Hand-over note, after visiting a university robotics group

They need a research mobile robot base with a sonar ring and a four-axis stereo head. It navigates indoors by counting wheel turns and corrects itself from landmarks. Their students have been wiring up carts, and no two behave alike. Other laboratories have asked for the same thing, each with its own payload.

We would build 60 a year to order. We are a small machine and sheet-metal workshop, with no money for hardened moulds and two fitters for assembly. Works cost should stay under EUR 13,000, computer and cameras included.

What they need:
- Pass an 850 mm door and turn on the spot in a 1.2 m corridor.
- Stay under 1.0 m high, with the cameras at least 700 mm up. Weigh at most 105 kg empty, so that four people can lift it.
- Run at 1 m/s. Climb a 1 in 12 ramp laden, and hold there with the power cut.
- Carry 670 N on a deck of at least 420 x 380 mm, shared with the head.
- Run for 3 hours at 250 W on 24 V. One person must be able to change the energy store with the payload in place.
- Sonar: 24 equal bearings, 350 to 550 mm up. The transducers are 43 mm across and 8 mm deep, with a 38 mm opening.
- Head: pan +-160 degrees and tilt +-90 at 300 deg/s; each camera turns in and out +-45 at 450 deg/s. Cameras at least 200 mm apart, 1 kg on each mount. The camera is 39 mm square and 80 mm long, with a 1/4-20 socket (ISO 1222).
- A touch at front or rear, a broken safety lead or a hung processor must cut the drives. A stop button must be within reach from front and rear.

The floors are smooth and dry, at 10 to 35 degrees C.

---

**What the ramp and the corridor ask**

1. **Load case.** The robot comes to 94 kg empty, 30 kg of it batteries. With 670 N on the deck it weighs 162 kg. On a 1 in 12 ramp it pulls back with 162 x 9.81 x 0.083 = 132 N. Rolling drag at 2% adds about 32 N.

2. **Driven wheels at mid-length, a castor at each corner.** The body is 750 x 730 mm with 85 mm corners. Turned about its middle it sweeps 976 mm, which suits the corridor. With the driven wheels 225 mm forward, in place of the front castors, the far corners would sweep about 1,335 mm. That layout loses.

3. **Rigid castors, sprung wheels.** Six wheels on a rigid frame would hang the driven pair in the air at the ramp's foot. Sprung castors would cure that, but the deck and its sonars would then sink and nod with the payload. So the driven wheels swing on arms. With castors 450 mm apart, the kink of the ramp lies 450 / 4 / 12 = 9.4 mm off the frame's line. The arms swing 5 degrees each way about pivots 115 mm behind the axle, which gives 10 mm.

4. **Wheel load.** A spring of 3 mm wire, shortened from 96 to 65 mm, gives about 126 N. Its lever is 223 mm against the wheel's 115 mm, so it puts 244 N on the tyre. The arm's own weight brings that to about 290 N. At the ramp's foot, with the arm drooped, about 150 N is left on each wheel. Half the climb plus drag lifts a further 17 N off each, and so needs a friction coefficient of 0.37, which urethane should give on a clean floor. Both arms pivot at the rear, 40 mm up, so a wheel's 82 N of traction on the ramp shifts only 82 x 40 / 115 = 29 N, and the same way on both wheels.

**Getting two drives between the wheels**

5. **Motor and gears.** Each 24 V, 120 W gear motor gives 3.4 N m at 300 rpm. A 24 to 48 tooth stage makes that about 6.5 N m at the wheel, 13 N m for the pair. The laden ramp needs 164 N x 75 mm = 12.3 N m. The motors are 182 mm long and only 192 mm lies between their mounting faces, so they cannot lie end to end. They lie side by side, one 54 mm ahead of the axle line and one 54 mm behind. This is why the left and right gear cases differ.

6. **The gear case is the arm.** One milled aluminium piece holds the gear room, a bearing seat, the pivot eye and the spring's nose. A separate welded arm would add a joint between wheel and pivot.

7. **Odometry.** The 500-line encoder gives 40,000 counts a wheel turn, or 0.012 mm each. The treads are crowned, so that the track is sharply defined.

8. **Brakes.** A spring-applied 0.5 N m brake on each motor gives 20 N m at the wheels. The laden ramp asks for 132 N x 75 mm = 9.9 N m.

**Energy inside the cost**

9. **Two 12 V, 50 Ah lead-acid batteries.** They hold 1,200 Wh against the 750 Wh needed. Lithium would save weight, but the 105 kg limit does not demand it and the cost aim speaks against it. They stand low, one at each end. After two bumper screws and the bumper's plug, the battery's terminals and two clamp screws, each lifts over its tray's lip and slides out through the cover, under the payload.

**Frame, deck and ring**

10. **One tube size.** Frame and posts are 25 x 25 x 2 mm S235. The head stands in the middle of the deck, so the payload may sit off centre. If the robot rocks on two castors with the payload's centre 150 mm toward one of them, that castor takes about 650 N on the level, against a rating of 75 kg or 736 N. At the ramp's foot, where the driven wheels carry less, it takes about 790 N for a moment. With its wheel trailing outward, that acts 140 mm from the cross tube: 111 N m, or 90 MPa in the side rail. With the payload over a post, 930 N on the castor makes that 106 MPa, under S235's yield of 235 MPa; fatigue at the rail's welds has still to be worked out.

11. **Posts bolt to steel.** Turned bosses stand through oversize holes in the cover. The posts clamp steel on steel, and the plastic is free to grow. The 6 mm aluminium deck plate is 480 x 423 mm. With the whole payload at mid-span it sees 670 x 400 / 4 = 67 N m, about 26 MPa.

12. **Sonar ring.** A moulded ring would need a large tool. Two rolled aluminium halves, 640 mm across, clear the posts and join between ports. The ports lie 445 mm up. Printed nylon cups hold the transducers without a mould.

**A head that fits under a metre**

13. **Cameras hang under the crossbar.** Their axes are 800 mm up and 260 mm apart. The highest point in the tilt sweep is about 891 mm, leads aside. Standing on the bar, they would raise both the height and the tilt load.

14. **Pan and tilt.** Both use frameless motors with 50:1 strain wave reducers, for low backlash in a small room.
   - Tilt at 90 degrees: 2 x 9.8 N x 30 mm plus about 13 N x 90 mm gives 1.8 N m, against 3.5 N m rated.
   - Pan: I estimate 0.125 kg m2 with the rotor's share. Reaching 300 deg/s in 0.1 s takes 6.5 N m, against 18 N m peak.

15. **Camera turn.** Two more strain wave drives would strain the cost aim. A 20:1 gear motor and a 2:1 gear pair give 75 rpm, which is 450 deg/s, and 0.4 N m. A spring of about 5.6 N at 18 mm keeps the teeth on one flank with 0.10 N m.

16. **Leads.** The tilt motor's and encoder's leads run down the hollow pan axis in a fixed-to-the-turret guard tube. Camera and crossbar leads hang outside with slack on the deck.

**Touch and stop**

17. **One loop cuts all the drives.** Both stop buttons, the bumper relay and a switch that only a running processor keeps closed feed the contactor's coil and the brakes. The relay's current runs through all four wires of each bumper strip, so a broken lead also stops the robot. The stop boxes hang on the deck's front and rear rims, with the buttons 542 mm up. On the cover, the sonar ring's lower edge would hang only about 59 mm above each and hinder a quick blow.

18. **Bumpers.** Foam and a contact strip lie on an aluminium carrier. A 20 x 40 x 3 mm S355 tube backs it and bears on horns under the frame. Laden, the robot weighs 162 kg and brings 81 J at 1 m/s. Struck by a narrow post midway between the horns, the tube yields at about 7 kN, after 4 mm and 13 J, and takes the other 68 J in 10 mm more. So it stands 15.5 mm clear of the tray's lip and 19 mm clear of the battery; at 4 mm it would be driven into it. The strip's lead has a plug on the carrier, so that the bumper comes right away.

**Making, at 60 a year**
- Frame, trays and posts: sawn tube and laser-cut plate, welded in jigs. Rails and posts need no holes.
- Gear cases, neck and crossbar: milled aluminium; the crossbar's bearing seats are cut in one set-up.
- Hubs, shafts and housings: turned; the gears are hobbed.
- Cover: 3 mm ABS, vacuum formed with 5.5 degrees of draft, then routed.
- Foam and treads: poured in simple moulds.
- Deck, shelf, ring and card cage: laser-cut sheet, bent or rolled where needed.
- Bought: motors, reducers, encoders, bearings, castors, batteries, computer, cameras and sensors.

**Assembly and service**
1. Weld and coat the frame; bolt on the castors.
2. Slide in the power shelf and bolt it from below.
3. Build the drives on the bench; hang them on their pins with the springs.
4. Lower the equipped cover; fit batteries, then bumpers.
5. Fit card cage, computer, posts and the loaded ring.
6. Build the head, screw it and the stop boxes to the deck, then the deck to the posts; fit the cameras.

A wheel comes off with one screw. The fuse, breakers and charging socket are reached from the cover's rear edge.

**Check against the brief**
- Door and corridor: met, 750 mm wide and 976 mm swept.
- Height and cameras: met, 891 mm, and 800 mm with the head level.
- Mass: 94 kg estimated, brakes and bumper beams included, and more with the scanner and stronger castors; to be weighed against 105 kg.
- Speed: met, 150 rpm on a 150 mm wheel is 1.18 m/s.
- Ramp: motor torque to be tested at the final weight, as it already takes 12.3 N m of 13 N m if the robot weighs 94 kg empty. Past about 103 kg it needs a lower gear, for which the speed leaves some room. Brake torque met, 20 N m against 10 N m. Grip at the foot to be tested.
- Deck: met for size, 440 x 423 mm clear between the side rims' feet. Load missed: the castors carry 670 N on the level only as long as the payload's centre stays within about 230 mm of the middle. At the ramp's foot, 150 mm already puts about 790 N on a castor for a moment, past its 736 N; the stronger ones are to be tested there. Over a corner the payload would overload a castor. Castors rated 125 kg must replace these: over a post, 133 mm further out, the payload puts about 790 + 670 x 133 / 636 = 930 N on one, with 636 mm between castors on the diagonal. Their swivel room is to be checked, as the present ones pass the bumper horns by under 5 mm.
- Running time: met on nominal capacity, 1,200 Wh against 750 Wh; to be tested on aged batteries at 10 degrees C. Battery change under the payload: missed, as the terminals lie about 150 mm inside the opening and take a spanner on live posts. A shrouded connector on tails from each battery to the opening must spare the user that. Its place has to be worked out, and so has a common stud for the five leads that now share the front battery's minus post.
- Sonar: met, 24 ports at 15 degrees, 445 mm up. The ports are 41 mm wide, as the cups' spigots line them and leave 38 mm open; in 38 mm ports they would leave only 35 mm.
- Head: ranges met, with stops beyond them at about 161, 95 and 50 degrees. Speeds with 1 kg on each mount, and the leads at full pan, are to be tested. Camera spacing met, 260 mm. Camera fit met, 39 mm in a 40 mm cradle with a 1/4-20 screw.
- Drive cut-off: provided for each fault, to be tested. Stop buttons: met, one faces front and one rear, on the deck's rims and clear above the ring.
- Temperature: to be tested.
- Cost: not costed. Bought parts, shop work and assembly hours have to be added up before release, the last also to show that two fitters can build 60 a year. Lead-acid batteries, plain tube, soft tooling, printed cups and the geared camera turn serve it; the laser scanner works against it.

Weak spots I accept, save where I name a change:
- From 1 m/s the brakes need about 0.29 m on the level if the tyres grip, and the foam is 21 mm thick. At speed the robot relies on its sonar and infrared sensors. A safety laser scanner in front must open the stop loop before the robot reaches a person. The scanner's field must shrink with speed, as a turn in the corridor brings a wall within 600 - 365 = 235 mm of the front; field, place and price have to be worked out. The base controller has yet to be programmed to hold backing to 0.1 m/s, where the brakes need about 3 mm and 14 mm of foam lies outside the strip; the delay of relay, contactor and brakes is to be timed.
- The bumpers leave 240 mm open at mid-side.
- A full-speed hit on a narrow post leaves the beam bent by about 10 mm, and it must then be replaced. A post that strikes right in front of a horn may bend the horn toward its castor. This stays open: horn and side rail have to be worked out for that blow, and braced if the castor would jam.
- Empty, on the ramp's crest, the driven wheels carry about 870 N of the robot's 922 N, which leaves the four castors only some 50 N between them. How steadily it brakes there has to be worked out.
- Tilt has no brake, so the bar sinks on to a urethane stop when power goes.

The model that follows doesn't yet have the stronger castors, the scanner and the battery connectors. They hold up its release.

design.py (build123d, millimetres) builds the pieces and their assembly, and ends with product, the parts list, where each made piece names the folder of its shop programs. Its other words: bodies: what moves as one, the first standing still; joins: how the copies of a body hold; joints: a tree, each at 0 in the pose drawn; stops: copies that meet at the end of a range; couples: gears, screws, belts and cables; rolls: how it runs on the floor; springs: their two ends; cables: drawn only; order: each copy with the way it comes from, and how far; show: about six seconds of the product at work; along: threaded on before the wire is fixed; carries: the load of its use; yearly: how many are made in a year; spec: the ratings, loads, sizes and flows of such a product; drives: what moves each axis; tools: tool points with their payload; unit: two parts of one bought reducer or screw. Part 1 of 5:

FILE: design.py
"""Differential-drive research base with a sonar ring and a four-axis stereo head. The front faces -y."""

import functools
import math
from typing import NamedTuple

from build123d import *


# ---------------------------------------------------------------- standard sizes
TRIPOD = 6.35  # 1/4-20 UNC, the camera thread of ISO 1222
PITCH = {3: 0.5, 4: 0.7, 5: 0.8, 6: 1, 8: 1.25, TRIPOD: 1.27}  # ISO 261 coarse threads
TAP_DRILL = {3: 2.5, 4: 3.3, 5: 4.2, 6: 5, 8: 6.8, TRIPOD: 5.1}
CLEAR = {3: 3.4, 4: 4.5, 5: 5.5, 6: 6.6, 8: 9, TRIPOD: 7}  # ISO 273, medium
CAP_HEAD = {3: 5.5, 4: 7, 5: 8.5, 6: 10, 8: 13}  # ISO 4762
CAP_KEY = {3: 2.5, 4: 3, 5: 4, 6: 5, 8: 6}
BUTTON_HEAD = {3: 5.7, 4: 7.6, 5: 9.5}  # ISO 7380
SUNK_HEAD = 2.24  # ISO 10642, times the thread
NUT = {6: (10, 5.2), 8: (13, 6.8)}  # ISO 4032: across flats, height
CLINCH = {4: (5.4, 7.9, 2), 5: (6.4, 8.7, 2), 6: (8.7, 11, 4)}  # self-clinching nuts: shank, body, height
LEAD_IN = 0.5  # chamfer at bores, spigots and shaft ends
PRESS, SNUG, JOURNAL, SLIP = 0.03, 0.02, 0.01, 0.02  # interference of large seats, of dowels and keys, and of journals; play of hubs and of a dowel's free end
SMALL_SEAT, SMALL_JOURNAL = 0.01, 0.006  # interference at miniature and thin-section bearings
FLOAT, SMALL_FLOAT = 0.015, 0.008  # play of a bearing's other ring: one ring only is tight, so that the bearing keeps its clearance

# ---------------------------------------------------------------- welded frame
TUBE, TUBE_WALL, TUBE_R = 25, 2, 3  # square steel tube of frame and posts
CASTOR_X = CASTOR_Y = 225  # swivel axes
CASTOR_H, CASTOR_WHEEL, CASTOR_TRAIL = 100, 75, 30
CASTOR_PLATE, CASTOR_HOLES = (77, 67, 2.5), (61.5, 51.5)
PAD = (90, 80, 5)  # castor pad
RAIL_LEN, RAIL_Z = 610, CASTOR_H + PAD[2]  # side rails
CROSS_LEN, CROSS_Y, CROSS_Z = 2 * CASTOR_X + TUBE, 115, RAIL_Z + TUBE  # cross tubes
SHELF_Z = CROSS_Z + TUBE
POST_XY = 200  # posts stand on a square, over the top rails
TOP_Z, TOP_RAIL_LEN = 238, 490  # top frame
TOP_TUBE_Y = (-POST_XY, -40, 40, POST_XY)
BOSS_D, BOSS_H, SPIGOT_D, SPIGOT_H = 18, 14, 12, 7  # payload bosses carry the cover and stand clear above its thickest sheet, so that all is clamped steel on steel
PAYLOAD_Z = TOP_Z + TUBE + BOSS_H + SPIGOT_H
LUG_T, LUG_PLAY = 8, 0.3  # pivot lugs

# ---------------------------------------------------------------- batteries
BATTERY = (242, 175, 160)  # EN 50342 case LB2, 175 high over its posts
BATTERY_Y, BATTERY_Z = 217.5, 20
BATTERY_POSTS, POST_D = (95, 68, 15), 17  # across, toward the middle, height
TERMINAL = (30, 36, 22)  # post clamp under its insulating cover
TRAY_T, TRAY_LEN, TRAY_REACH, TRAY_PLAY, TRAY_LIP = 2, 166, 232, 1.5, (180, 12)  # 245 x 178 inside
TRAY_WALL_X, TRAY_LIP_Y = (size / 2 + TRAY_PLAY + TRAY_T / 2 for size in BATTERY[:2])
CLAMP, CLAMP_T, CLAMP_PAD = (160, 28, 44), 3, (150, 18, 8)  # angle over each battery, too short to bridge its posts; the sponge pad is 12 thick when free
CLAMP_Z, CLAMP_RISE = BATTERY_Z + BATTERY[2] + CLAMP_PAD[2], 15  # its slots take lids from 160 to 175 high
CLAMP_SCREW_X, CLAMP_SCREW_Z, TAB = 50, 222, (24, 46, 6)  # screwed through the cover's opening to tabs on the top frame
SLEEVE = (7, 10)  # sleeves take the pull of screws through tubes

# ---------------------------------------------------------------- drive units: z runs outward along the axle, x toward the motor
WHEEL_D, WHEEL_W, TRACK, TREAD_T = 150, 40, 340, 7.5
CASE_X, CASE_T, CASE_DEEP = 104, 42, 28  # gear case, which is the suspension arm too
CASE_R, CASE_TAIL_R = 48, 36  # round the gear and round the pinion
PIVOT_Z = 40  # both arms pivot low under the rear cross tube, so that traction shifts little load, and the same on both wheels
CASE_NOSE, NOSE_TOP, NOSE_BOTTOM = 126, 3, 10  # the nose carries the spring
LID_T, LID_SKIN, MOTOR_FACE = 15, 2, 8
DRIVE_MODULE, PINION_TEETH, GEAR_TEETH = 1.5, 24, 48
MOTOR_X = DRIVE_MODULE * (PINION_TEETH + GEAR_TEETH) / 2
GEAR_W, GEAR_Z, PINION_W, PINION_Z = 16, 5, 18, 4
MOTOR_D, MOTOR_PILOT, MOTOR_PCD, MOTOR_SHAFT = 63, 32, 48, 12
GEARHEAD_LEN, MOTOR_LEN, MOTOR_BRAKE, MOTOR_ENCODER = 42, 105, (46, 25), (40, 10)
AXLE_BEARING = (17, 40, 12)  # 6203-2RS
AXLE_SEAT, BEARING_SHOULDER = AXLE_BEARING[1] + FLOAT, 34  # H7 for the standing outer ring; the shoulder clears the inner ring
HUB_BOSS, HUB_LEN = 6, 21  # the hub leaves its axle before the tyre meets the side rail
RIM_GROOVE, RIM_GROOVES_Z, RIM_POCKETS = (4, 2), (14, 38), (12, 8, 3)  # they key the tread: wide and deep; count, across and deep
WHEEL_Z = CASE_DEEP + AXLE_BEARING[2]
AXLE_KEY, AXLE_KEYS_Z = (5, 16), (15, 50)  # DIN 6885 A
MOTOR_KEY, MOTOR_KEY_Z = (4, 16), 13
KEY_SUNK, KEY_PROUD, KEY_PLAY = {2: 1.2, 4: 2.5, 5: 3}, {2: 1, 4: 1.8, 5: 2.3}, 0.03  # DIN 6885: keyway depths in shaft and hub, and the play of a D10 hub
PIVOT_D, BUSH_OD, BUSH_LEN, BUSH_FLANGE = 12, 14, 12, (20, 1)
PIN_GROOVE, CLIP_T = 9, 1.1  # DIN 6799
SPRING_Y, SPRING_Z, SPRING_SEAT = 108, 62, (32, 13)  # under the front cross tube
SPRING_OD, SPRING_WIRE, SPRING_COILS, SPRING_FREE = 30, 3, 10, 96  # 130 N; with the arm's weight, 300 N on each wheel
GUIDE_FLANGE = 3
SPRING_FITTED = CROSS_Z - GUIDE_FLANGE - SPRING_Z
SWING, SPRING_TRAVEL = 5, 20  # degrees and mm each way: 10 mm at the wheel
BUFFER, STOP_BOLT_SLOT = (7.7, 18, 5), (14, 10)  # rubber rings that end the swing; the nose's slot for their bolt
GUIDE_LEN = CROSS_Z - SPRING_Z - SPRING_TRAVEL - BUFFER[2]
STOP_BOLT_LEN = 2 * (SPRING_TRAVEL + BUFFER[2]) + NOSE_BOTTOM

# ---------------------------------------------------------------- power shelf
SHELF = (268, 255, 5)  # it draws out through a battery opening
SHELF_BOLT_X = 60  # bolted from below
BOARD, AMPLIFIER, BOARD_T, BOARD_EDGE = (120, 90), (90, 64), 1.6, 4
CONTROLLER_AT, AMPLIFIERS_AT = (-70, 52), ((-86, -62), (10, -62))
CONTACTOR_AT, CONVERTER_AT = (92, 0), (66, 68)
CONTACTOR, CONVERTER = (50, 44, 52), (100, 55, 30)
CONTACTOR_STUD_X, ISOLATOR_STUD_X, ISOLATOR_DEEP, STUD_H = 14, 8, 38, 8  # terminals
BLADE, COIL_BLADES = (6.3, 0.8, 8), (12, 35)  # flat push-on terminals; those of the contactor's coil: off centre, up
SHROUD, CONVERTER_SOCKETS = (18, 14, 5), {"in": (34, 15), "harness": (2, 15), "controller": (-30, 15)}  # keyed sockets of the bought units
EAR, EAR_T = 12, 2  # fixing ears of bought units
SHELF_PILLAR, CAGE_PILLAR, STACK_PILLAR = 10, 8, 20
MOTOR_LEAD_X, SHELF_LEAD_Y = 40, -12
CONTROLLER_PLUGS = {"supply": (44, 36), "serial": (22, 36), "coil": (53, -24), "left brake": (53, -13), "right brake": (53, -3), "override": (53, 7), "front bumper": (-53, -10), "rear bumper": (-53, 8),
                    "left encoder": (12, -36), "right encoder": (36, -36), "left amplifier": (-38, -36), "right amplifier": (-14, -36)}
INPUT_PLUGS = [(x + dx, y) for y in (27, 39) for x in (-45, -21) for dx in (0, 12)]  # one for each infrared sensor
AMPLIFIER_PLUGS = {"supply": (-32, 0), "motor": (32, 0), "control": (0, -25)}
SONAR_PLUG_X, SONAR_PLUG_Y, SONAR_BUS_X = (-33, -11, 11, 33), 36, -51

# ---------------------------------------------------------------- cover
COVER_TOP, COVER_LOW, COVER_WALL, COVER_DRAFT = 280, 70, 3, 5.5
COVER_HALF_W, COVER_HALF_L, COVER_CORNER, COVER_CROWN = 303, 300, 40, 20  # at the top
NOSE_HALF_W, SHOULDER_Y, LEDGE_Z = 183, 250, 148  # the four corner steps
STEP_R, LEDGE_R, STEP_EDGE_R = 16, 8, 14
OPENING_W, OPENING_Z = 274, 233  # battery openings
SLOT_AT, SLOT_W, SLOT_DISC, SLOT_RUN = (-245, -248, 164), 6, 63, 22  # lead slot in one shoulder: the path of a disc cutter
HARNESS_AT = (140, -110)
FUSE_AT, ISOLATOR_AT, CHARGER_AT, OVERRIDE_AT = ((x, 250) for x in (110, 60, -60, -110))  # all worked from outside, on the rear edge
FUSE_NECK, FUSE_DEEP, FUSE_BLADE_X = 22, 40, 5  # panel holder of a 10 x 38 fuse
CONNECTOR, BAR_CONNECTOR = (32, 20, 68), (16, 10, 34)  # bulkhead connectors: thread, depth behind the face, height with the plug
BREAKER, BREAKERS_AT, BREAKER_BLADE_Y = (14, 20, 28), [(20 * k, 250) for k in (-1, 0, 1)], 6  # charger, head and logic, reset from outside
LOOP_BREAKER_AT = (-85, BREAKERS_AT[0][1])  # guards the stop loop's contacts, tracks and thin leads
COVER_GROMMETS = ((-140, -110), (240, 0))
GROMMET_HOLE, GROMMET_BORE = 20, 15
BOSS_WASHER = (SPIGOT_D, 20, SPIGOT_H - COVER_WALL)  # sponge washers under the posts keep the cover down and let it grow

# ---------------------------------------------------------------- bumpers
BUMPER_W, BUMPER_L, BUMPER_H, BUMPER_Z, BUMPER_R, BUMPER_END = 750, 730, 100, 72, 85, 120  # long enough for the beams to bend clear of the batteries
BUMPER_T, BUMPER_CROWN, BUMPER_EDGE_R = 21, 3, 7
CARRIER_T, CARRIER_H = 3, 90
BUMPER_PLUG = (8, 2.5, 15)  # press-in socket of the contact strip: neck, depth behind the face, height with the plug
STRIP_T, STRIP_H = 4, 14  # contact strip
FOAM_HOLLOW, FOAM_RIB, RIB_GAP = (11, 76), 8, 0.2  # the foam's face spans a hollow, and a rib behind its crown presses the strip
BEAM, BEAM_WALL, BEAM_R, BEAM_Z, BEAM_SCREW_X = (500, 20, 40), 3, 4, 47, (-180, -60, 60, 180)  # steel tube that backs the carrier and guards the battery
HORN_T, HORN_TONGUE, HORN_HOLE = 8, (12, 9), 13  # the beam bears on horns under the side rails' ends, and hangs on their tongues
HORN_BACK = ((297, 27), (297, 50), (272, 100))  # clear of the castor's sweep
CARRIER_X, CARRIER_Y, CARRIER_R = BUMPER_W / 2 - BUMPER_T, BUMPER_L / 2 - BUMPER_T, BUMPER_R - BUMPER_T
MOUNT, MOUNT_R, MOUNT_Z = (28, 50, 81), 6, 54  # orange urethane mounts
MOUNT_SCREW_Z, MOUNT_SCREW_PITCH, MOUNT_NUT_WELL = 98, 24, (14, 7)  # through-bolted to the carrier
MOUNT_SLEEVE = (9, 12, MOUNT[2] - 0.5)  # the holding-down bolt tightens on this sleeve, and nips the urethane
OUTRIGGER_T, OUTRIGGER_W, OUTRIGGER_R, OUTRIGGER_DROP_X = 6, 40, 6, 302

# ---------------------------------------------------------------- on the cover
SENSOR, SENSOR_X, SENSOR_Y, SENSOR_NOSE = (36, 36, 56), (226, 264), 272, 18  # infrared proximity sensors
SENSOR_PLATE_T, SENSOR_SCREWS = 3, ((232, 218), (266, 218))
STOP_AT, STOP_BOX, STOP_HEAD, STOP_TRAVEL = (-150, 542), (68, 68, 45), 40, 5  # across and up, on the deck's rims, clear above the sonar ring
GLAND, GLAND_Z = (16, 14), 12
STOP_HOLES, BRACKET_T = 44, 3
CAGE, CAGE_Y, CAGE_T, CAGE_LIP = (156, 220, 120), -135, 1.5, 18  # card cage of the ranging system
CAGE_FIX_X, HOOD_SCREW_X, HOOD_SCREW_Z = 55, 42, 10.5
HOOD_LEAD_Y, CAGE_LEAD_Z, CAGE_FLANGE = 75, 100, 16  # the hood lies on a flange at the rear, and draws off forward
SOCKET_ROWS, SOCKET, SOCKET_PITCH = (26, 41, 68), (26, 9), 33.3  # DA-15 sockets
LAMP_AT, BUTTON_AT, PANEL_HOLE = (-30, 92), (62, 76), 12
COMPUTER, COMPUTER_Y, COMPUTER_FIX_X, ISOLATOR_MOUNT = (260, 200, 90), 120, 145, (20, 15)
COMPUTER_SOCKETS = {"supply": (1, -50, 65), "motion": (1, -10, 45), "ranging": (-1, -55, 20), "left camera": (-1, -50, 45), "right camera": (-1, -26, 45)}  # side, along, up

# ---------------------------------------------------------------- posts, ring and deck
FOOT, FOOT_PITCH, POST_CAP = (30, 68, 5), 52, (21, 8)
DECK_Z, DECK_W, DECK_L, DECK_T = 505, 480, 430, 6
RIM_H, RIM_T, RIM_SLANT, SIDE_RIM_LEG = 45, 3, 30, 20
PLATE_Z = DECK_Z + RIM_T
HEAD_Z = PLATE_Z + DECK_T
POST_LEN = DECK_Z - BRACKET_T - POST_CAP[1] - PAYLOAD_Z - FOOT[2]
RING_D, RING_T, RING_H, RING_Z = 640, 3, 82, 413
PORTS, PORT_D, PORT_Z, RING_SCREW_Z = 24, 41, 445, 483  # the cups' spigots leave 38 of each port open
SEAM_ANGLE, SEAM_GAP, SPLICE, SPLICE_SCREWS = -180 / PORTS, 0.6, (20, 76, 5), (10, 28)  # the ring is two halves, screwed to a strap behind each seam
TRANSDUCER, HOLDER = (43, 8), (47, 14)  # electrostatic transducer in its cup
HANGER_W, HANGER_DROP = 24, 33
DECK_GROMMETS = ((-160, 40), (160, 130))
SERVO_BOX, SERVO_BOX_X = (160, 55, 50), 98
SERVO_SOCKETS = {"head": (14, 34), "vergence": (14, 14), "supply": (-14, 34), "command": (-14, 14)}  # on its rear end: across, up

# ---------------------------------------------------------------- pedestal and pan axis
PEDESTAL, PEDESTAL_WALL, PEDESTAL_R, PEDESTAL_TOP = 115, 4, 4, 684
FOOT_T, FOOT_SPIGOT, TOP_T, TOP_SPIGOT = 10, 6, 12, 8  # end plates of the pedestal
TIE_PITCH, TIE_LEN, HEAD_PITCH, HEAD_PLUG_Z = 88, 150, 62, 560  # pan and tilt end in one connector in the rear wall
PAN_Z = PEDESTAL_TOP - TOP_T  # seat of the reducer; the pan drive's heights count from here
PAN_FLANGE, PAN_PCD, PAN_BODY, PAN_DEPTH = (74, 7), 64, 54, 26  # hollow strain wave unit, size 14
PAN_OUT_D, PAN_OUT_Z, PAN_OUT_PCD = 45, 19, 34
PAN_IN_D, PAN_IN_Z, PAN_IN_PCD, PAN_BORE = 27, -32.5, 20.5, 14
PAN_HOUSING, PAN_HOUSING_FLANGE, PAN_HOUSING_PCD, PAN_COVER_PCD = (72, 70), (96, 6), 85, 60
PAN_MOTOR, PAN_STATOR_Z = (50, 35, 26, 18), -49  # frameless: outside, stator bore, rotor bore, slots
STACK, END_TURNS, ROTOR_OVER = 8, 4, 2  # both frameless motors
ROTOR_HUB_LEN, PAN_RING, PAN_COVER_T = 31.5, (40, 3), 3
PAN_LEAD_Z = -54  # the motor's sleeved lead leaves through the wall, above the encoder ring
GUARD_TUBE = (12, 1, 106)  # keeps the leads off the spinning shaft, and takes them through the cover
GUARD_SEAT, SHAFT_RECESS = GUARD_TUBE[0] + 0.1, (21, 2)
TURRET_D, TURRET_Z, TURRET_H, TURRET_TOP, TURRET_HUB = 80, 685, 30, 10, 60
PAN_STOP_R, PAN_STOP_SLEEVE = 34, (6, 6)  # the stop's post is a steel sleeve on one of the reducer's screws, class 12.9
PAN_STOP_BORE, PAN_STOP_FOOT = 3.2, (9, 2.5)  # the sleeve's wide foot keeps the post upright under a blow
PAN_BUFFER, PAN_BUFFER_R, PAN_BUFFER_GRIP = (17, 9, 7.5), 2, 0.2  # urethane, 90 Shore A, pushed over the post; the pin meets it just beyond the pan's range
STOP_PIN_D, PAN_PIN_OUT, PAN_PIN_IN = 5, 8, 10  # over-travel stop
STRAIN_WAVE_RATIO = 50

# ---------------------------------------------------------------- neck and tilt axis: z runs along the axis, y is up
TILT_Z, BARREL_R, NECK_W, KNUCKLE_W, STEM_D, BLEND_R = 769, 40, 70, 39, 38, 8.5
KNUCKLE_GAP, STEM_CUT = 0.5, 37
STEM_FOOT = TILT_Z - TURRET_Z - TURRET_H
CHEEK_Z = KNUCKLE_W / 2 + KNUCKLE_GAP
CHEEK_T = NECK_W / 2 - CHEEK_Z
YOKE_PLATE, YOKE_Y, YOKE_SCREW_Y = (56, 78, 8), 55, 47.5
TILT_BEARING, TILT_BEARING_Z = (50, 65, 7), 20.5  # 6810-ZZ
SPLINE, SPLINE_PCD, SPLINE_PD, SPLINE_Z = (50, 6), 44, 35.56, -9  # strain wave set, size 14
CUP_LEN, CUP_BOSS, CUP_BORE, CUP_PCD, CUP_FLOOR = 18.5, 23, 11, 17, 3
CUP_Z = SPLINE_Z - CUP_LEN
CUP_RING_T, NOSE_BEARING, TAIL_BEARING, TAIL_BEARING_Z = 5, (4, 9, 4), (6, 13, 5), 17  # 684 and 686
TILT_MOTOR, TILT_STATOR_Z, TAIL_SHOULDER = (40, 25.5, 17, 12), 4, 11
CARTRIDGE_Z, CARTRIDGE_FLANGE, CARTRIDGE_PCD, ENCODER_WELL = 1, (70, 4), 61, (44, 23)  # tilt motor housing
TILT_LEAD_Z, TILT_LEAD_Y = 12, -20.5  # way of the tilt motor's sleeved leads, which stand still in the neck
TILT_STOP, TILT_STOP_R, TILT_PIN, TILT_PIN_OUT = 95, 36, (4, 14), 6.5  # a pin of the driven cheek runs in a groove of the neck
TILT_BUFFER, TILT_BUFFER_R = (10, 8), 33.5  # urethane plugs end the groove
MAGNET, MAGNET_SUNK = (4, 4), 1.5  # centred in the end of the rotor shaft

# ---------------------------------------------------------------- crossbar, vergence axes and cameras
BAR, BAR_LID_T, BAR_SIDE, BAR_END, BAR_FLOOR, BAR_CORNER = (300, 70, 50), 3, 6, 4, 5, 6.5
BAR_Z = TILT_Z + YOKE_Y + YOKE_PLATE[2]
BASELINE, CAP_D, CAP_H, CAP_HOLLOW = 260, 48, 3.5, 1.5
VERGE_MODULE, VERGE_PINION, VERGE_GEAR, VERGE_FACE, VERGE_GEAR_BOSS = 0.8, 18, 36, 7, 12.5
VERGE_MOTOR_X = BASELINE / 2 - VERGE_MODULE * (VERGE_PINION + VERGE_GEAR) / 2
VERGE_BEARING, VERGE_BEARING_Z = (8, 16, 5), 1.5  # two 688-ZZ
VERGE_SEAT, VERGE_SHOULDER, PINION_HUB, HUB_WELL = VERGE_BEARING[1] - SMALL_SEAT, 13.5, (12, 6), (14, 6.5)
GEAR_FLOOR = VERGE_BEARING_Z + 2 * VERGE_BEARING[2]
GEAR_WELL_W, LEDGE_X, MOTOR_LEDGE = 43, 86, 22.5
VERGE_PLATE, VERGE_PLATE_HOLES = (40, 57, 3), (26, 50)  # a dowel between each pair of screws sets the mesh
VERGE_MOTOR, VERGE_MOTOR_PCD, VERGE_MOTOR_PILOT, VERGE_SHAFT = (32, 28), 24, 16, 4
SPINDLE_FLANGE, SPINDLE_GAP, SPINDLE_PCD, SPINDLE_PILOT = (28, 6), 1, 20, (8, 3)
VERGE_STOP_R, VERGE_STOP_ANGLE = 18, 48
HOOK_PIN_D, HOOK_NECK, STOP_PIN_LEN, ANCHOR_LEN = 4, (2.8, 2), 22, 10  # grooved pins with a neck, DIN 1469: across, below the end
PRELOAD_OD, PRELOAD_WIRE, PRELOAD_COILS, PRELOAD_FREE = 5.5, 0.6, 64, 48  # 0.06 to 0.14 N m one way keeps gearhead, teeth and key on one flank
PRELOAD_Z, ANCHOR_X, SPRING_WAY_W = 9, 45, 12  # the spring lies under the gear, from the stop pin to an anchor
CRADLE, CRADLE_WALL, CRADLE_R = (50, 64), 5, 2  # square tube; the camera slides in from the front
CAMERA, CAMERA_SCREW_Y, CAMERA_KNOB, LENS = (39, 80, 39), -20, (20, 9), (28, 34)
CAMERA_PLUG = 18
CRADLE_Z = -SPINDLE_GAP - SPINDLE_FLANGE[1] - CRADLE[0] / 2
END_BUFFER, END_BUFFER_Z, BAR_LEAD_Z = (14, 7), 27, 24


# ================================================================ hole patterns
class Holes(NamedTuple):
    """Like holes: their mouths, the way the tool goes, diameter or thread, and depth."""

    spots: list
    way: tuple
    d: float
    depth: float
    kind: str = "drill"
    blind: bool = False
    sink: float = 0
    recess: tuple = (0, 0)


UP, DOWN, EAST, WEST, NORTH, SOUTH = (0, 0, 1), (0, 0, -1), (1, 0, 0), (-1, 0, 0), (0, 1, 0), (0, -1, 0)


def clearance(size, spots, way, depth, sunk=False, recess=0):
    return Holes(spots, way, CLEAR[size], depth, sink=SUNK_HEAD * size * sunk, recess=(CAP_HEAD[size] + 1, recess) if recess else (0, 0))


def tapped(size, spots, way, depth, blind=False):
    return Holes(spots, way, size, depth, "tap", blind)


def reamed(d, spots, way, depth, blind=False):
    return Holes(spots, way, d, depth, "ream", blind)


def grid(w, d, z, x=0, y=0):
    return [(x + i * w / 2, y + j * d / 2, z) for i in (-1, 1) for j in (-1, 1)]


def circle(pcd, count, z, start=0, x=0):
    return [(x + pcd / 2 * math.cos(a), pcd / 2 * math.sin(a), z) for a in (math.radians(start + 360 * k / count) for k in range(count))]


def level(spots, z):
    return [(p[0], p[1], z) for p in spots]


def board_holes(size, z, x=0, y=0):
    return grid(size[0] - 2 * BOARD_EDGE, size[1] - 2 * BOARD_EDGE, z, x, y)


def ears(size, z, x=0, y=0):
    return [(x + i * (size[0] + EAR) / 2, y, z) for i in (-1, 1)]


QUARTERS = [(i, j) for j in (-1, 1) for i in (-1, 1)]

PAD_HOLES = clearance(8, grid(*CASTOR_HOLES, PAD[2]), DOWN, PAD[2])
CROSS_HOLES = Holes([(i * SHELF_BOLT_X, 0, TUBE / 2) for i in (-1, 1)], DOWN, SLEEVE[1] + 0.2, TUBE, sink=SLEEVE[1] + 3)  # weld chamfers, dressed flush
TAB_THREAD = tapped(6, [(0, 0, TAB[2])], DOWN, TAB[2])
LUG_HOLE = reamed(PIVOT_D, [(0, 0, LUG_T)], DOWN, LUG_T)
BOSS_THREAD = tapped(6, [(0, 0, BOSS_H + SPIGOT_H)], DOWN, 12.5, True)
TRAY_TOP = CROSS_Z + TRAY_T - BATTERY_Z
TRAY_KEY_HOLES = Holes(grid(2 * CASTOR_X - CASTOR_HOLES[1], CASTOR_HOLES[0], TRAY_TOP, y=BATTERY_Y - CASTOR_Y), DOWN, 18, TRAY_T)
MOUNT_X = CARRIER_X - MOUNT[0] / 2
OUTRIGGER_THREAD = tapped(8, [(MOUNT_X - CASTOR_X, 0, MOUNT_Z - RAIL_Z)], DOWN, OUTRIGGER_T)
MOUNT_BOLT_HOLE = Holes([(0, 0, MOUNT[2])], DOWN, MOUNT_SLEEVE[1], MOUNT[2])
MOUNT_SIDE_HOLES = Holes([(MOUNT[0] / 2, i * MOUNT_SCREW_PITCH / 2, MOUNT_SCREW_Z - MOUNT_Z) for i in (-1, 1)], WEST, CLEAR[5], MOUNT[0])
MOUNT_NUT_WELLS = Holes([(-x, y, z) for x, y, z in MOUNT_SIDE_HOLES.spots], EAST, CLEAR[5], MOUNT[0], recess=MOUNT_NUT_WELL)
BEAM_THREADS = tapped(5, [(x, -BEAM[1] / 2, 0) for x in BEAM_SCREW_X], NORTH, BEAM_WALL)
BEAM_HORN_HOLES = Holes([(i * CASTOR_X, BEAM[1] / 2, 0) for i in (-1, 1)], SOUTH, HORN_HOLE, BEAM_WALL)
CARRIER_BEAM_HOLES = clearance(5, [(x, -CARRIER_Y - CARRIER_T, BEAM_Z - BUMPER_Z) for x in BEAM_SCREW_X], NORTH, CARRIER_T)
CARRIER_HOLES = [clearance(5, [(i * (CARRIER_X + CARRIER_T), j * MOUNT_SCREW_PITCH / 2 - CASTOR_Y, MOUNT_SCREW_Z - BUMPER_Z) for j in (-1, 1)], (-i, 0, 0), CARRIER_T) for i in (-1, 1)]
CARRIER_LEAD_HOLE = Holes([(CARRIER_X + CARRIER_T, -BUMPER_END - 25, 0)], WEST, BUMPER_PLUG[0], CARRIER_T)

CASE_SCREWS = [(-18, 40), (-18, -40), (32, 36.5), (32, -36.5)]  # their heads lie outside the sweep of the other arm's motor
CASE_DOWELS = [(-44, 0), (83, 0)]
CASE_THREADS = tapped(4, level(CASE_SCREWS, 0), UP, 12, True)
CASE_DOWEL_HOLES = reamed(4 - SNUG, level(CASE_DOWELS, 0), UP, 6, True)
PIVOTS = [(i * CROSS_Y, PIVOT_Z - WHEEL_D / 2, 0) for i in (1, -1)]  # in the left and the right case
SPRING_SEATS = [(-i * SPRING_Y, SPRING_Z - WHEEL_D / 2, CASE_T / 2) for i in (1, -1)]
CASE_PIVOT_HOLES = [reamed(BUSH_OD - PRESS, [p], UP, CASE_T) for p in PIVOTS]
LID_HOLES = clearance(4, level(CASE_SCREWS, -LID_T), UP, LID_T)
LID_DOWEL_HOLES = reamed(4 + SLIP, level(CASE_DOWELS, 0), DOWN, LID_T)
LID_MOTOR_HOLES = clearance(5, circle(MOTOR_PCD, 4, 0, 45, MOTOR_X), DOWN, MOTOR_FACE, sunk=True)
AXLE_END = WHEEL_Z + HUB_LEN - 0.5
AXLE_THREAD = tapped(8, [(0, 0, AXLE_END)], DOWN, 17, True)
GUIDE_THREAD = tapped(6, [(0, 0, -GUIDE_LEN)], UP, 14, True)
HUB_D = WHEEL_D - 2 * TREAD_T
RIM_POCKET_HOLES = [Holes([p], (-p[0] / HUB_D * 2, -p[1] / HUB_D * 2, 0), *RIM_POCKETS[1:], blind=True) for p in circle(HUB_D, RIM_POCKETS[0], HUB_BOSS + WHEEL_W / 2)]

SHELF_NUT_HOLES = Holes(grid(2 * SHELF_BOLT_X, 2 * CROSS_Y, SHELF[2]), DOWN, CLINCH[6][0], SHELF[2])
SHELF_BOARD_THREADS = tapped(3, board_holes(BOARD, SHELF[2], *CONTROLLER_AT) + [p for at in AMPLIFIERS_AT for p in board_holes(AMPLIFIER, SHELF[2], *at)], DOWN, SHELF[2])
SHELF_UNIT_THREADS = tapped(4, ears(CONTACTOR, SHELF[2], *CONTACTOR_AT) + ears(CONVERTER, SHELF[2], *CONVERTER_AT), DOWN, SHELF[2])
SHELF_LEAD_HOLES = Holes([(i * MOTOR_LEAD_X, SHELF_LEAD_Y, SHELF[2]) for i in (-1, 1)], DOWN, GROMMET_HOLE, SHELF[2])

POST_SPOTS = [(i * POST_XY, j * POST_XY + k * FOOT_PITCH / 2) for i, j in QUARTERS for k in (-1, 1)]
CAGE_SPOTS = [(i * CAGE_FIX_X, y) for y in TOP_TUBE_Y[:2] for i in (-1, 1)]
COMPUTER_SPOTS = [(i * COMPUTER_FIX_X, y) for y in TOP_TUBE_Y[2:] for i in (-1, 1)]
BOSS_SPOTS = POST_SPOTS + CAGE_SPOTS + COMPUTER_SPOTS
STOP_BOX_HOLES = clearance(4, [(STOP_AT[0] + i * STOP_HOLES / 2, RIM_T, STOP_AT[1] - STOP_HOLES / 2 - DECK_Z) for i in (-1, 1)], SOUTH, RIM_T)  # in both rims, for the lower threads of the box
SENSOR_SPOTS = [(i * x, j * y) for i, j in QUARTERS for x, y in SENSOR_SCREWS]
COVER_HOLES = [
    Holes(level(BOSS_SPOTS, COVER_TOP), DOWN, SPIGOT_D + 2, COVER_WALL),  # room for the weldment's scatter and the cover's growth in heat
    Holes(level(SENSOR_SPOTS, COVER_TOP), DOWN, 5, COVER_WALL),
    Holes(level(COVER_GROMMETS, COVER_TOP), DOWN, GROMMET_HOLE, COVER_WALL),
    Holes(level([*BREAKERS_AT, LOOP_BREAKER_AT, OVERRIDE_AT], COVER_TOP), DOWN, PANEL_HOLE + 0.5, COVER_WALL),
    Holes(level([FUSE_AT], COVER_TOP), DOWN, FUSE_NECK + 0.5, COVER_WALL),
    Holes(level([CHARGER_AT], COVER_TOP), DOWN, 20.5, COVER_WALL),
    Holes(level([HARNESS_AT, ISOLATOR_AT], COVER_TOP), DOWN, CONNECTOR[0] + 0.5, COVER_WALL),
]
SENSOR_PLATE_HOLES = [
    clearance(4, [(x - SENSOR_X[0], y - SENSOR_Y, SENSOR_PLATE_T) for x, y in SENSOR_SCREWS], DOWN, SENSOR_PLATE_T),
    Holes([(x - SENSOR_X[0], 0, SENSOR_PLATE_T) for x in SENSOR_X], DOWN, SENSOR_NOSE + 0.5, SENSOR_PLATE_T),
]
CAGE_FLOOR_HOLES = clearance(6, [(x, y - CAGE_Y, CAGE_T) for x, y in CAGE_SPOTS], DOWN, CAGE_T)
CAGE_PILLAR_HOLES = Holes(board_holes(BOARD, CAGE_T), DOWN, 4.2, CAGE_T)
HOOD_HOLES = [clearance(4, [(i * HOOD_SCREW_X, -CAGE[1] / 2, HOOD_SCREW_Z) for i in (-1, 1)], NORTH, CAGE_T),
              clearance(4, [(i * HOOD_SCREW_X, (CAGE[1] + CAGE_FLANGE) / 2, CAGE[2]) for i in (-1, 1)], DOWN, CAGE_T)]
CAGE_NUT_HOLES = [Holes([tuple(Vector(p) + Vector(h.way) * 2 * CAGE_T) for p in h.spots], tuple(-Vector(h.way)), CLINCH[4][0], CAGE_T) for h in HOOD_HOLES]
HOOD_SOCKET_HOLES = Holes([(i * SOCKET_PITCH / 2, -CAGE[1] / 2, z) for z in SOCKET_ROWS for i in (-1, 1)], NORTH, 3.2, CAGE_T)
HOOD_PANEL_HOLES = Holes([(x, -CAGE[1] / 2, z) for x, z in (LAMP_AT, BUTTON_AT)], NORTH, PANEL_HOLE + 0.3, CAGE_T)
HOOD_LEAD_HOLES = Holes([(0, j * HOOD_LEAD_Y, CAGE[2]) for j in (-1, 1)], DOWN, GROMMET_HOLE, CAGE_T)
CAGE_LEAD_HOLES = [Holes([(i * CAGE[0] / 2, 0, CAGE_LEAD_Z)], (-i, 0, 0), GROMMET_HOLE, CAGE_T) for i in (-1, 1)]

FOOT_HOLES = clearance(6, [(0, i * FOOT_PITCH / 2, FOOT[2]) for i in (-1, 1)], DOWN, FOOT[2])
POST_CAP_THREAD = tapped(8, [(0, 0, POST_CAP[1])], DOWN, POST_CAP[1])
HANGER_X = RING_D / 2 - RING_T - 0.2 - POST_XY * math.sqrt(2)
HANGER_HOLE = clearance(8, [(0, 0, 0)], DOWN, BRACKET_T)
HANGER_NUT_HOLE = Holes([(HANGER_X - BRACKET_T, 0, RING_SCREW_Z - DECK_Z)], EAST, CLINCH[5][0], BRACKET_T)
SPLICE_THREADS = tapped(4, [(i * SPLICE_SCREWS[0] / 2, j * SPLICE_SCREWS[1], SPLICE[2]) for i in (-1, 1) for j in (-1, 0, 1)], DOWN, SPLICE[2])
RIM_POST_HOLES = clearance(8, [(i * POST_XY, DECK_L / 2 - POST_XY, RIM_T) for i in (-1, 1)], DOWN, RIM_T)
RIM_HOLES = clearance(5, [(i * 70, DECK_L / 2 - POST_XY, 0) for i in (-1, 1)], UP, RIM_T)
SIDE_RIM_HOLES = clearance(5, [(x, 12, RIM_T) for x in (-150, 0, 150)], DOWN, RIM_T)
DECK_POST_HOLES = clearance(8, grid(2 * POST_XY, 2 * POST_XY, DECK_T), DOWN, DECK_T)
DECK_HEAD_HOLES = clearance(6, grid(HEAD_PITCH, HEAD_PITCH, 0), UP, DECK_T)
DECK_RIM_THREADS = tapped(5, [(x, j * POST_XY, DECK_T) for x, _, _ in RIM_HOLES.spots for j in (-1, 1)] + [(i * (DECK_W / 2 - y), x, DECK_T) for x, y, _ in SIDE_RIM_HOLES.spots for i in (-1, 1)], DOWN, DECK_T)
DECK_SERVO_THREADS = tapped(4, [(SERVO_BOX_X, x, DECK_T) for x, _, _ in ears(SERVO_BOX, 0)], DOWN, DECK_T)
DECK_LEAD_HOLES = Holes(level(DECK_GROMMETS, DECK_T), DOWN, GROMMET_HOLE, DECK_T)

HEAD_PLUG_HOLE = Holes([(0, PEDESTAL / 2, HEAD_PLUG_Z - HEAD_Z - FOOT_T)], SOUTH, CONNECTOR[0] + 0.5, PEDESTAL_WALL)
PEDESTAL_TIE_HOLES = clearance(6, grid(TIE_PITCH, TIE_PITCH, 0), UP, FOOT_T + FOOT_SPIGOT, recess=11)
PEDESTAL_FOOT_THREADS = tapped(6, grid(HEAD_PITCH, HEAD_PITCH, 0), UP, FOOT_T + FOOT_SPIGOT)
TOP_TIE_THREADS = tapped(6, grid(TIE_PITCH, TIE_PITCH, -TOP_SPIGOT), UP, 13, True)
TOP_PAN_THREADS = tapped(4, circle(PAN_HOUSING_PCD, 4, 0), UP, 7.5, True)
PAN_HOUSING_HOLES = clearance(4, circle(PAN_HOUSING_PCD, 4, -PAN_HOUSING_FLANGE[1]), UP, PAN_HOUSING_FLANGE[1])
PAN_REDUCER_THREADS = tapped(3, circle(PAN_PCD, 8, 0, 90), DOWN, 8, True)
PAN_BUFFER_Y = (PAN_BODY + PAN_BUFFER[1]) / 2  # its side lies against the reducer, clear of the turret's skirt
PAN_BUFFER_HOLE = Holes([(0, PAN_PCD / 2 - PAN_BUFFER_Y, PAN_BUFFER[2])], DOWN, PAN_STOP_SLEEVE[0] - PAN_BUFFER_GRIP, PAN_BUFFER[2])
PAN_COVER_THREADS = tapped(3, circle(PAN_COVER_PCD, 4, -PAN_HOUSING[1], 45), UP, 7, True)
PAN_COVER_HOLES = clearance(3, circle(PAN_COVER_PCD, 4, 0, 45), UP, PAN_COVER_T)
READER_X, READER_PITCH = 18, 14
PAN_READER_HOLES = clearance(3, [(READER_X, i * READER_PITCH / 2, 0) for i in (-1, 1)], UP, PAN_COVER_T)
PAN_COVER_LEAD_HOLES = [Holes([(x, 0, 0)], UP, d, PAN_COVER_T) for x, d in ((0, GUARD_TUBE[0] + 2), (READER_X, 4.5))]
PAN_LEAD_HOLE = Holes([(-PAN_HOUSING[0] / 2, 0, PAN_LEAD_Z)], EAST, 6, 13, sink=8)
ROTOR_HUB_HOLES = Holes(circle(PAN_IN_PCD, 3, -ROTOR_HUB_LEN), UP, 3.2, ROTOR_HUB_LEN)
TURRET_HUB_H = TURRET_Z + TURRET_H - TURRET_TOP - PAN_Z - PAN_OUT_Z
TURRET_HUB_HOLES = clearance(3, circle(PAN_OUT_PCD, 8, TURRET_HUB_H), DOWN, TURRET_HUB_H, recess=TURRET_HUB_H - 6.5)
TURRET_HUB_THREADS = [tapped(4, [p], (-p[0] / TURRET_HUB * 2, -p[1] / TURRET_HUB * 2, 0), 7, True) for p in circle(TURRET_HUB, 4, TURRET_HUB_H / 2, 67.5)]
TURRET_STEP = PAN_Z + PAN_OUT_Z - TURRET_Z
TURRET_SIDE_HOLES = [clearance(4, [p], (-p[0] / TURRET_D * 2, -p[1] / TURRET_D * 2, 0), 11, sunk=True) for p in circle(TURRET_D, 4, TURRET_STEP + TURRET_HUB_H / 2, 67.5)]
NECK_FOOT_PITCH = (42, 24)
TURRET_NECK_HOLES = clearance(4, grid(*NECK_FOOT_PITCH, TURRET_H - TURRET_TOP), UP, TURRET_TOP, recess=4.5)
TURRET_PIN_HOLE = reamed(STOP_PIN_D - SNUG, [(0, -PAN_STOP_R, TURRET_STEP)], UP, PAN_PIN_IN, True)
TURRET_DOWEL_HOLES = reamed(3 + SLIP, [(i * 24, 0, TURRET_H) for i in (-1, 1)], DOWN, TURRET_TOP)

NECK_FOOT_THREADS = tapped(4, [(y, -STEM_FOOT, x) for x, y, _ in TURRET_NECK_HOLES.spots], NORTH, 8, True)
NECK_DOWEL_HOLES = reamed(3 - SNUG, [(y, -STEM_FOOT, x) for x, y, _ in TURRET_DOWEL_HOLES.spots], NORTH, 5, True)
NECK_LEAD_WELL = (12, 22, 12)  # across, along the axis, deep
NECK_LEAD_NOTCH = (8, 18)  # across and long; the motor housing's flange covers it
NECK_LEAD_HOLE = Holes([(0, NECK_LEAD_WELL[2] - STEM_FOOT, TILT_LEAD_Z)], NORTH, 6, STEM_FOOT - NECK_LEAD_WELL[2] - SPLINE[0] / 2 + 1)
NECK_SPLINE_THREADS = tapped(3, circle(SPLINE_PCD, 6, SPLINE_Z), DOWN, 7, True)
CARTRIDGE_SEAT = KNUCKLE_W / 2 - CARTRIDGE_FLANGE[1]
NECK_CARTRIDGE_THREADS = tapped(3, circle(CARTRIDGE_PCD, 4, CARTRIDGE_SEAT, 45), DOWN, 7.5, True)
CARTRIDGE_HOLES = clearance(3, circle(CARTRIDGE_PCD, 4, KNUCKLE_W / 2, 45), DOWN, CARTRIDGE_FLANGE[1], sunk=True)
CARTRIDGE_ENCODER_THREADS = tapped(3, circle(26, 2, ENCODER_WELL[1]), DOWN, ENCODER_WELL[1] - TAIL_BEARING_Z)
CARTRIDGE_END = TILT_BEARING_Z + TILT_BEARING[2]
CARTRIDGE_LEAD_HOLES = [Holes([(0, TILT_LEAD_Y, CARTRIDGE_END)], DOWN, 6, CARTRIDGE_END - TILT_LEAD_Z - 1, blind=True), Holes([(0, -SPLINE[0] / 2, TILT_LEAD_Z)], NORTH, 6, 7)]
CUP_RING_THREADS = tapped(3, circle(CUP_PCD, 6, CUP_RING_T), DOWN, CUP_RING_T)
CUP_RING_RELIEF = Holes([(0, 0, CUP_RING_T - NOSE_BEARING[2])], DOWN, 7.5, 1, blind=True)
CHEEK_CUP_HOLES = clearance(3, circle(CUP_PCD, 6, CHEEK_T), DOWN, NECK_W / 2 + CUP_Z, sunk=True)
CHEEK_HOLES = clearance(4, [(i * 12, YOKE_SCREW_Y, CHEEK_T) for i in (-1, 1)], DOWN, CHEEK_T, recess=4.5)
CHEEK_DOWEL_HOLE = reamed(4 + SLIP, [(0, YOKE_SCREW_Y, 0)], UP, CHEEK_T)
CHEEK_PIN_HOLE = reamed(TILT_PIN[0] - SNUG, [(0, TILT_STOP_R, 0)], UP, TILT_PIN[1] - TILT_PIN_OUT, True)
TILT_BUFFER_ANGLE = TILT_STOP + math.degrees(math.acos((TILT_STOP_R ** 2 + TILT_BUFFER_R ** 2 - (TILT_PIN[0] + TILT_BUFFER[0]) ** 2 / 4) / (2 * TILT_STOP_R * TILT_BUFFER_R)))
TILT_BUFFER_SPOTS = [circle(2 * TILT_BUFFER_R, 1, -KNUCKLE_W / 2, 90 + i * TILT_BUFFER_ANGLE)[0] for i in (-1, 1)]
BRIDGE_LOW = BARREL_R + KNUCKLE_GAP - YOKE_Y
BRIDGE_THREADS = [tapped(4, [(j * CHEEK_Z, x, y - YOKE_Y) for x, y, _ in CHEEK_HOLES.spots], (-j, 0, 0), 11, True) for j in (-1, 1)]
BRIDGE_DOWEL_HOLES = [reamed(4 - SNUG, [(j * CHEEK_Z, 0, YOKE_SCREW_Y - YOKE_Y)], (-j, 0, 0), 6, True) for j in (-1, 1)]
BAR_SCREW_PITCH = (60, 44)
BRIDGE_BAR_THREADS = tapped(4, grid(*BAR_SCREW_PITCH, YOKE_PLATE[2]), DOWN, YOKE_PLATE[2])

BAR_HOLES = clearance(4, grid(*BAR_SCREW_PITCH, BAR_FLOOR), DOWN, BAR_FLOOR)
BAR_LID_THREADS = tapped(3, [(x, j * (BAR[1] - BAR_SIDE) / 2, BAR[2]) for x in (-138, -46, 46, 138) for j in (-1, 1)], DOWN, 7, True)
BAR_PLATE_THREADS = tapped(3, [p for i in (1, -1) for p in grid(*VERGE_PLATE_HOLES, MOTOR_LEDGE, i * VERGE_MOTOR_X)], DOWN, 7, True)
BAR_DOWEL_HOLES = reamed(3 - SNUG, [(i * VERGE_MOTOR_X, j * VERGE_PLATE_HOLES[1] / 2, MOTOR_LEDGE) for i in (1, -1) for j in (-1, 1)], DOWN, 5, True)
BAR_ANCHOR_HOLES = reamed(HOOK_PIN_D - SNUG, [(i * ANCHOR_X, VERGE_STOP_R, 0) for i in (1, -1)], UP, BAR_FLOOR)
BAR_END_THREADS = [tapped(4, [(i * BAR[0] / 2, 0, END_BUFFER_Z)], (-i, 0, 0), BAR_END) for i in (1, -1)]
BAR_LEAD_HOLE = Holes([(0, BAR[1] / 2, BAR_LEAD_Z)], SOUTH, BAR_CONNECTOR[0] + 0.5, BAR_SIDE)
BAR_LID_HOLES = clearance(3, level(BAR_LID_THREADS.spots, BAR_LID_T), DOWN, BAR_LID_T)  # for button heads: the bar's wall is narrower than a countersink
BAR_CAP_HOLES = Holes([(i * VERGE_MOTOR_X, 0, BAR_LID_T) for i in (1, -1)], DOWN, CAP_D - 10, BAR_LID_T)
VERGE_PLATE_FIX = clearance(3, grid(*VERGE_PLATE_HOLES, VERGE_PLATE[2]), DOWN, VERGE_PLATE[2])
VERGE_PLATE_MOTOR = clearance(3, circle(VERGE_MOTOR_PCD, 2, 0, 90), UP, VERGE_PLATE[2], sunk=True)
VERGE_PLATE_DOWELS = reamed(3 + SLIP, [(0, j * VERGE_PLATE_HOLES[1] / 2, 0) for j in (-1, 1)], UP, VERGE_PLATE[2])
VERGE_PILOT = reamed(VERGE_MOTOR_PILOT + SLIP, [(0, 0, 0)], UP, VERGE_PLATE[2])
PINION_BORE = reamed(VERGE_SHAFT + SLIP, [(0, 0, VERGE_FACE + 1)], DOWN, VERGE_FACE + 1 + PINION_HUB[1])
PINION_SET_THREAD = tapped(3, [(PINION_HUB[0] / 2, 0, -PINION_HUB[1] / 2)], WEST, PINION_HUB[0] / 2 - 1)
SPINDLE_END = GEAR_FLOOR + 1 + VERGE_FACE - 0.2
SPINDLE_THREAD = tapped(3, [(0, 0, SPINDLE_END)], DOWN, 7, True)
SPINDLE_FLANGE_HOLES = clearance(3, circle(SPINDLE_PCD, 3, -SPINDLE_GAP, -90), DOWN, SPINDLE_FLANGE[1], sunk=True)
CRADLE_THREADS = tapped(3, level(SPINDLE_FLANGE_HOLES.spots, CRADLE[0] / 2), DOWN, CRADLE_WALL)
CRADLE_PILOT_HOLE = reamed(SPINDLE_PILOT[0], [(0, 0, CRADLE[0] / 2)], DOWN, CRADLE_WALL)
CRADLE_PIN_HOLE = reamed(HOOK_PIN_D - SNUG, [(0, VERGE_STOP_R, CRADLE[0] / 2)], DOWN, CRADLE_WALL)
CRADLE_CAMERA_HOLE = clearance(TRIPOD, [(0, CAMERA_SCREW_Y, -CRADLE[0] / 2)], UP, CRADLE_WALL)

# ================================================================ features that many pieces share
STANDING = (Align.CENTER, Align.CENTER, Align.MIN)
POINT = 0.3  # height of a 118 degree drill point, in diameters


def facing(spot, way):
    """A place whose z points the given way."""
    return Plane(spot, z_dir=way).location


def heads(holes, lift=0):
    """The seats of the screws that go into these holes."""
    way = Vector(holes.way)
    return [facing(Vector(p) + way * (holes.recess[1] - lift), -way) for p in holes.spots]


def core(holes):
    """Diameter and depth of the drill that goes ahead of a tap or a reamer."""
    if holes.kind == "tap":
        return TAP_DRILL[holes.d], holes.depth + 2 * PITCH[holes.d] * holes.blind
    if holes.kind == "ream":
        return round(holes.d - 0.2, 1), holes.depth + 0.8 * holes.blind
    return holes.d, holes.depth


def turned(*outline, mode=Mode.ADD):
    """Revolves an outline of (radius, z) about the z axis."""
    with BuildSketch(Plane.XZ) as half:
        Polygon(*outline, align=None)
    revolve(half.sketch, Axis.Z, mode=mode)


def drill(*patterns):
    """Cuts hole patterns, with their countersinks, counterbores and drill points."""
    for holes in patterns:
        r, (pilot, deep), over = holes.d / 2, core(holes), 0 if holes.blind else 0.01
        mouth = [(r, 0.01)]
        if holes.sink:
            mouth = [(holes.sink / 2 + 1.2, 1.2), (r, r - holes.sink / 2)]
        elif holes.recess[1]:
            mouth = [(holes.recess[0] / 2, 0.01), (holes.recess[0] / 2, -holes.recess[1]), (r, -holes.recess[1])]
        end = [(pilot / 2, -holes.depth), (pilot / 2, -deep)] * (holes.blind and pilot < holes.d) + [(0, -deep - POINT * pilot * holes.blind - over)]
        with BuildPart() as tool:
            turned((0, mouth[0][1]), *mouth, (r, -holes.depth - over), *end)
        add([facing(p, -Vector(holes.way)) * tool.part for p in holes.spots], mode=Mode.SUBTRACT)


def slab(w, d, z0, z1, r=0, at=(0, 0), mode=Mode.ADD):
    """Extrudes a rectangle with round corners from z0 to z1."""
    with BuildSketch(Plane.XY.offset(z0)) as plan:
        with Locations(at):
            RectangleRounded(w, d, r) if r else Rectangle(w, d)
    extrude(plan.sketch, amount=z1 - z0, mode=mode)


def disc(d, z0, z1, at=(0, 0), mode=Mode.ADD):
    with Locations((*at, min(z0, z1))):
        Cylinder(d / 2, abs(z1 - z0), align=STANDING, mode=mode)

def hexagon(flats, z0, z1, mode=Mode.ADD, turn=0):
    with BuildSketch(Plane.XY.offset(z0)) as plan:
        RegularPolygon(flats / 2, 6, major_radius=False, rotation=turn)
    extrude(plan.sketch, amount=z1 - z0, mode=mode)


def folded(line, t, width, plane=Plane.XZ, radius=None):
    """A strip of sheet bent along its middle line, with an inner radius of one thickness."""
    with BuildSketch(plane) as section:
        with BuildLine():
            FilletPolyline(*line, radius=(radius or t) + t / 2)
        trace(line_width=t)
    extrude(section.sketch, amount=width / 2, both=True)


def tangent_discs(*discs):
    """The outline round a row of circles (x, radius) on the x axis."""
    with BuildSketch() as plan:
        for x, r in discs:
            with Locations((x, 0)):
                Circle(r)
        for (x0, r0), (x1, r1) in zip(discs, discs[1:]):
            s = (r0 - r1) / (x1 - x0)
            c = math.sqrt(1 - s * s)
            Polygon((x0 + r0 * s, -r0 * c), (x1 + r1 * s, -r1 * c), (x1 + r1 * s, r1 * c), (x0 + r0 * s, r0 * c), align=None)
    return plan.sketch


def teeth(module, count, z0, z1):
    """Extrudes a 20 degree involute spur gear with one tooth on +x."""
    pitch, angle = module * count / 2, math.radians(20)
    base, root, tip = pitch * math.cos(angle), pitch - 1.25 * module, pitch + module
    involute = lambda r: math.tan(a := math.acos(min(base / r, 1))) - a
    half = lambda r: (math.pi * module / 2 - backlash(module)) / (2 * pitch) + involute(pitch) - involute(r)
    low = max(base, root + 0.35 * module)
    flank = [(r, half(r)) for r in (low, (low + tip) / 2, tip)]
    foot = (root, half(low) + 0.25 * module / root)
    with BuildSketch(Plane.XY.offset(z0)) as plan:
        with BuildLine():
            for k in range(count):
                at = lambda p, side, k=k: (p[0] * math.cos(a := 2 * math.pi * k / count + side * p[1]), p[0] * math.sin(a))
                for side in (-1, 1):
                    Line(at(foot, side), at(flank[0], side))
                    ThreePointArc(*(at(p, side) for p in flank))
                Line(at(flank[2], -1), at(flank[2], 1))
                Line(at(foot, 1), at(foot, -1, k + 1))
        make_face()
    extrude(plan.sketch, amount=z1 - z0)


def backlash(module):
    return round(0.06 * module, 2)


def keyed_bore(d, key, z0, z1):
    """A bore with a DIN 6885 keyway on +x."""
    disc(d + SLIP, z0, z1, mode=Mode.SUBTRACT)
    reach = d / 2 + KEY_PROUD[key]
    slab(reach, key + KEY_PLAY, z0, z1, at=(reach / 2, 0), mode=Mode.SUBTRACT)


def keyway(d, key, z):
    """A DIN 6885 A keyway on the +x side of a shaft."""
    with BuildSketch(key_seat(d, key, z)) as plan:
        SlotOverall(key[1], key[0] - SNUG)
    extrude(plan.sketch, amount=key[0], mode=Mode.SUBTRACT)
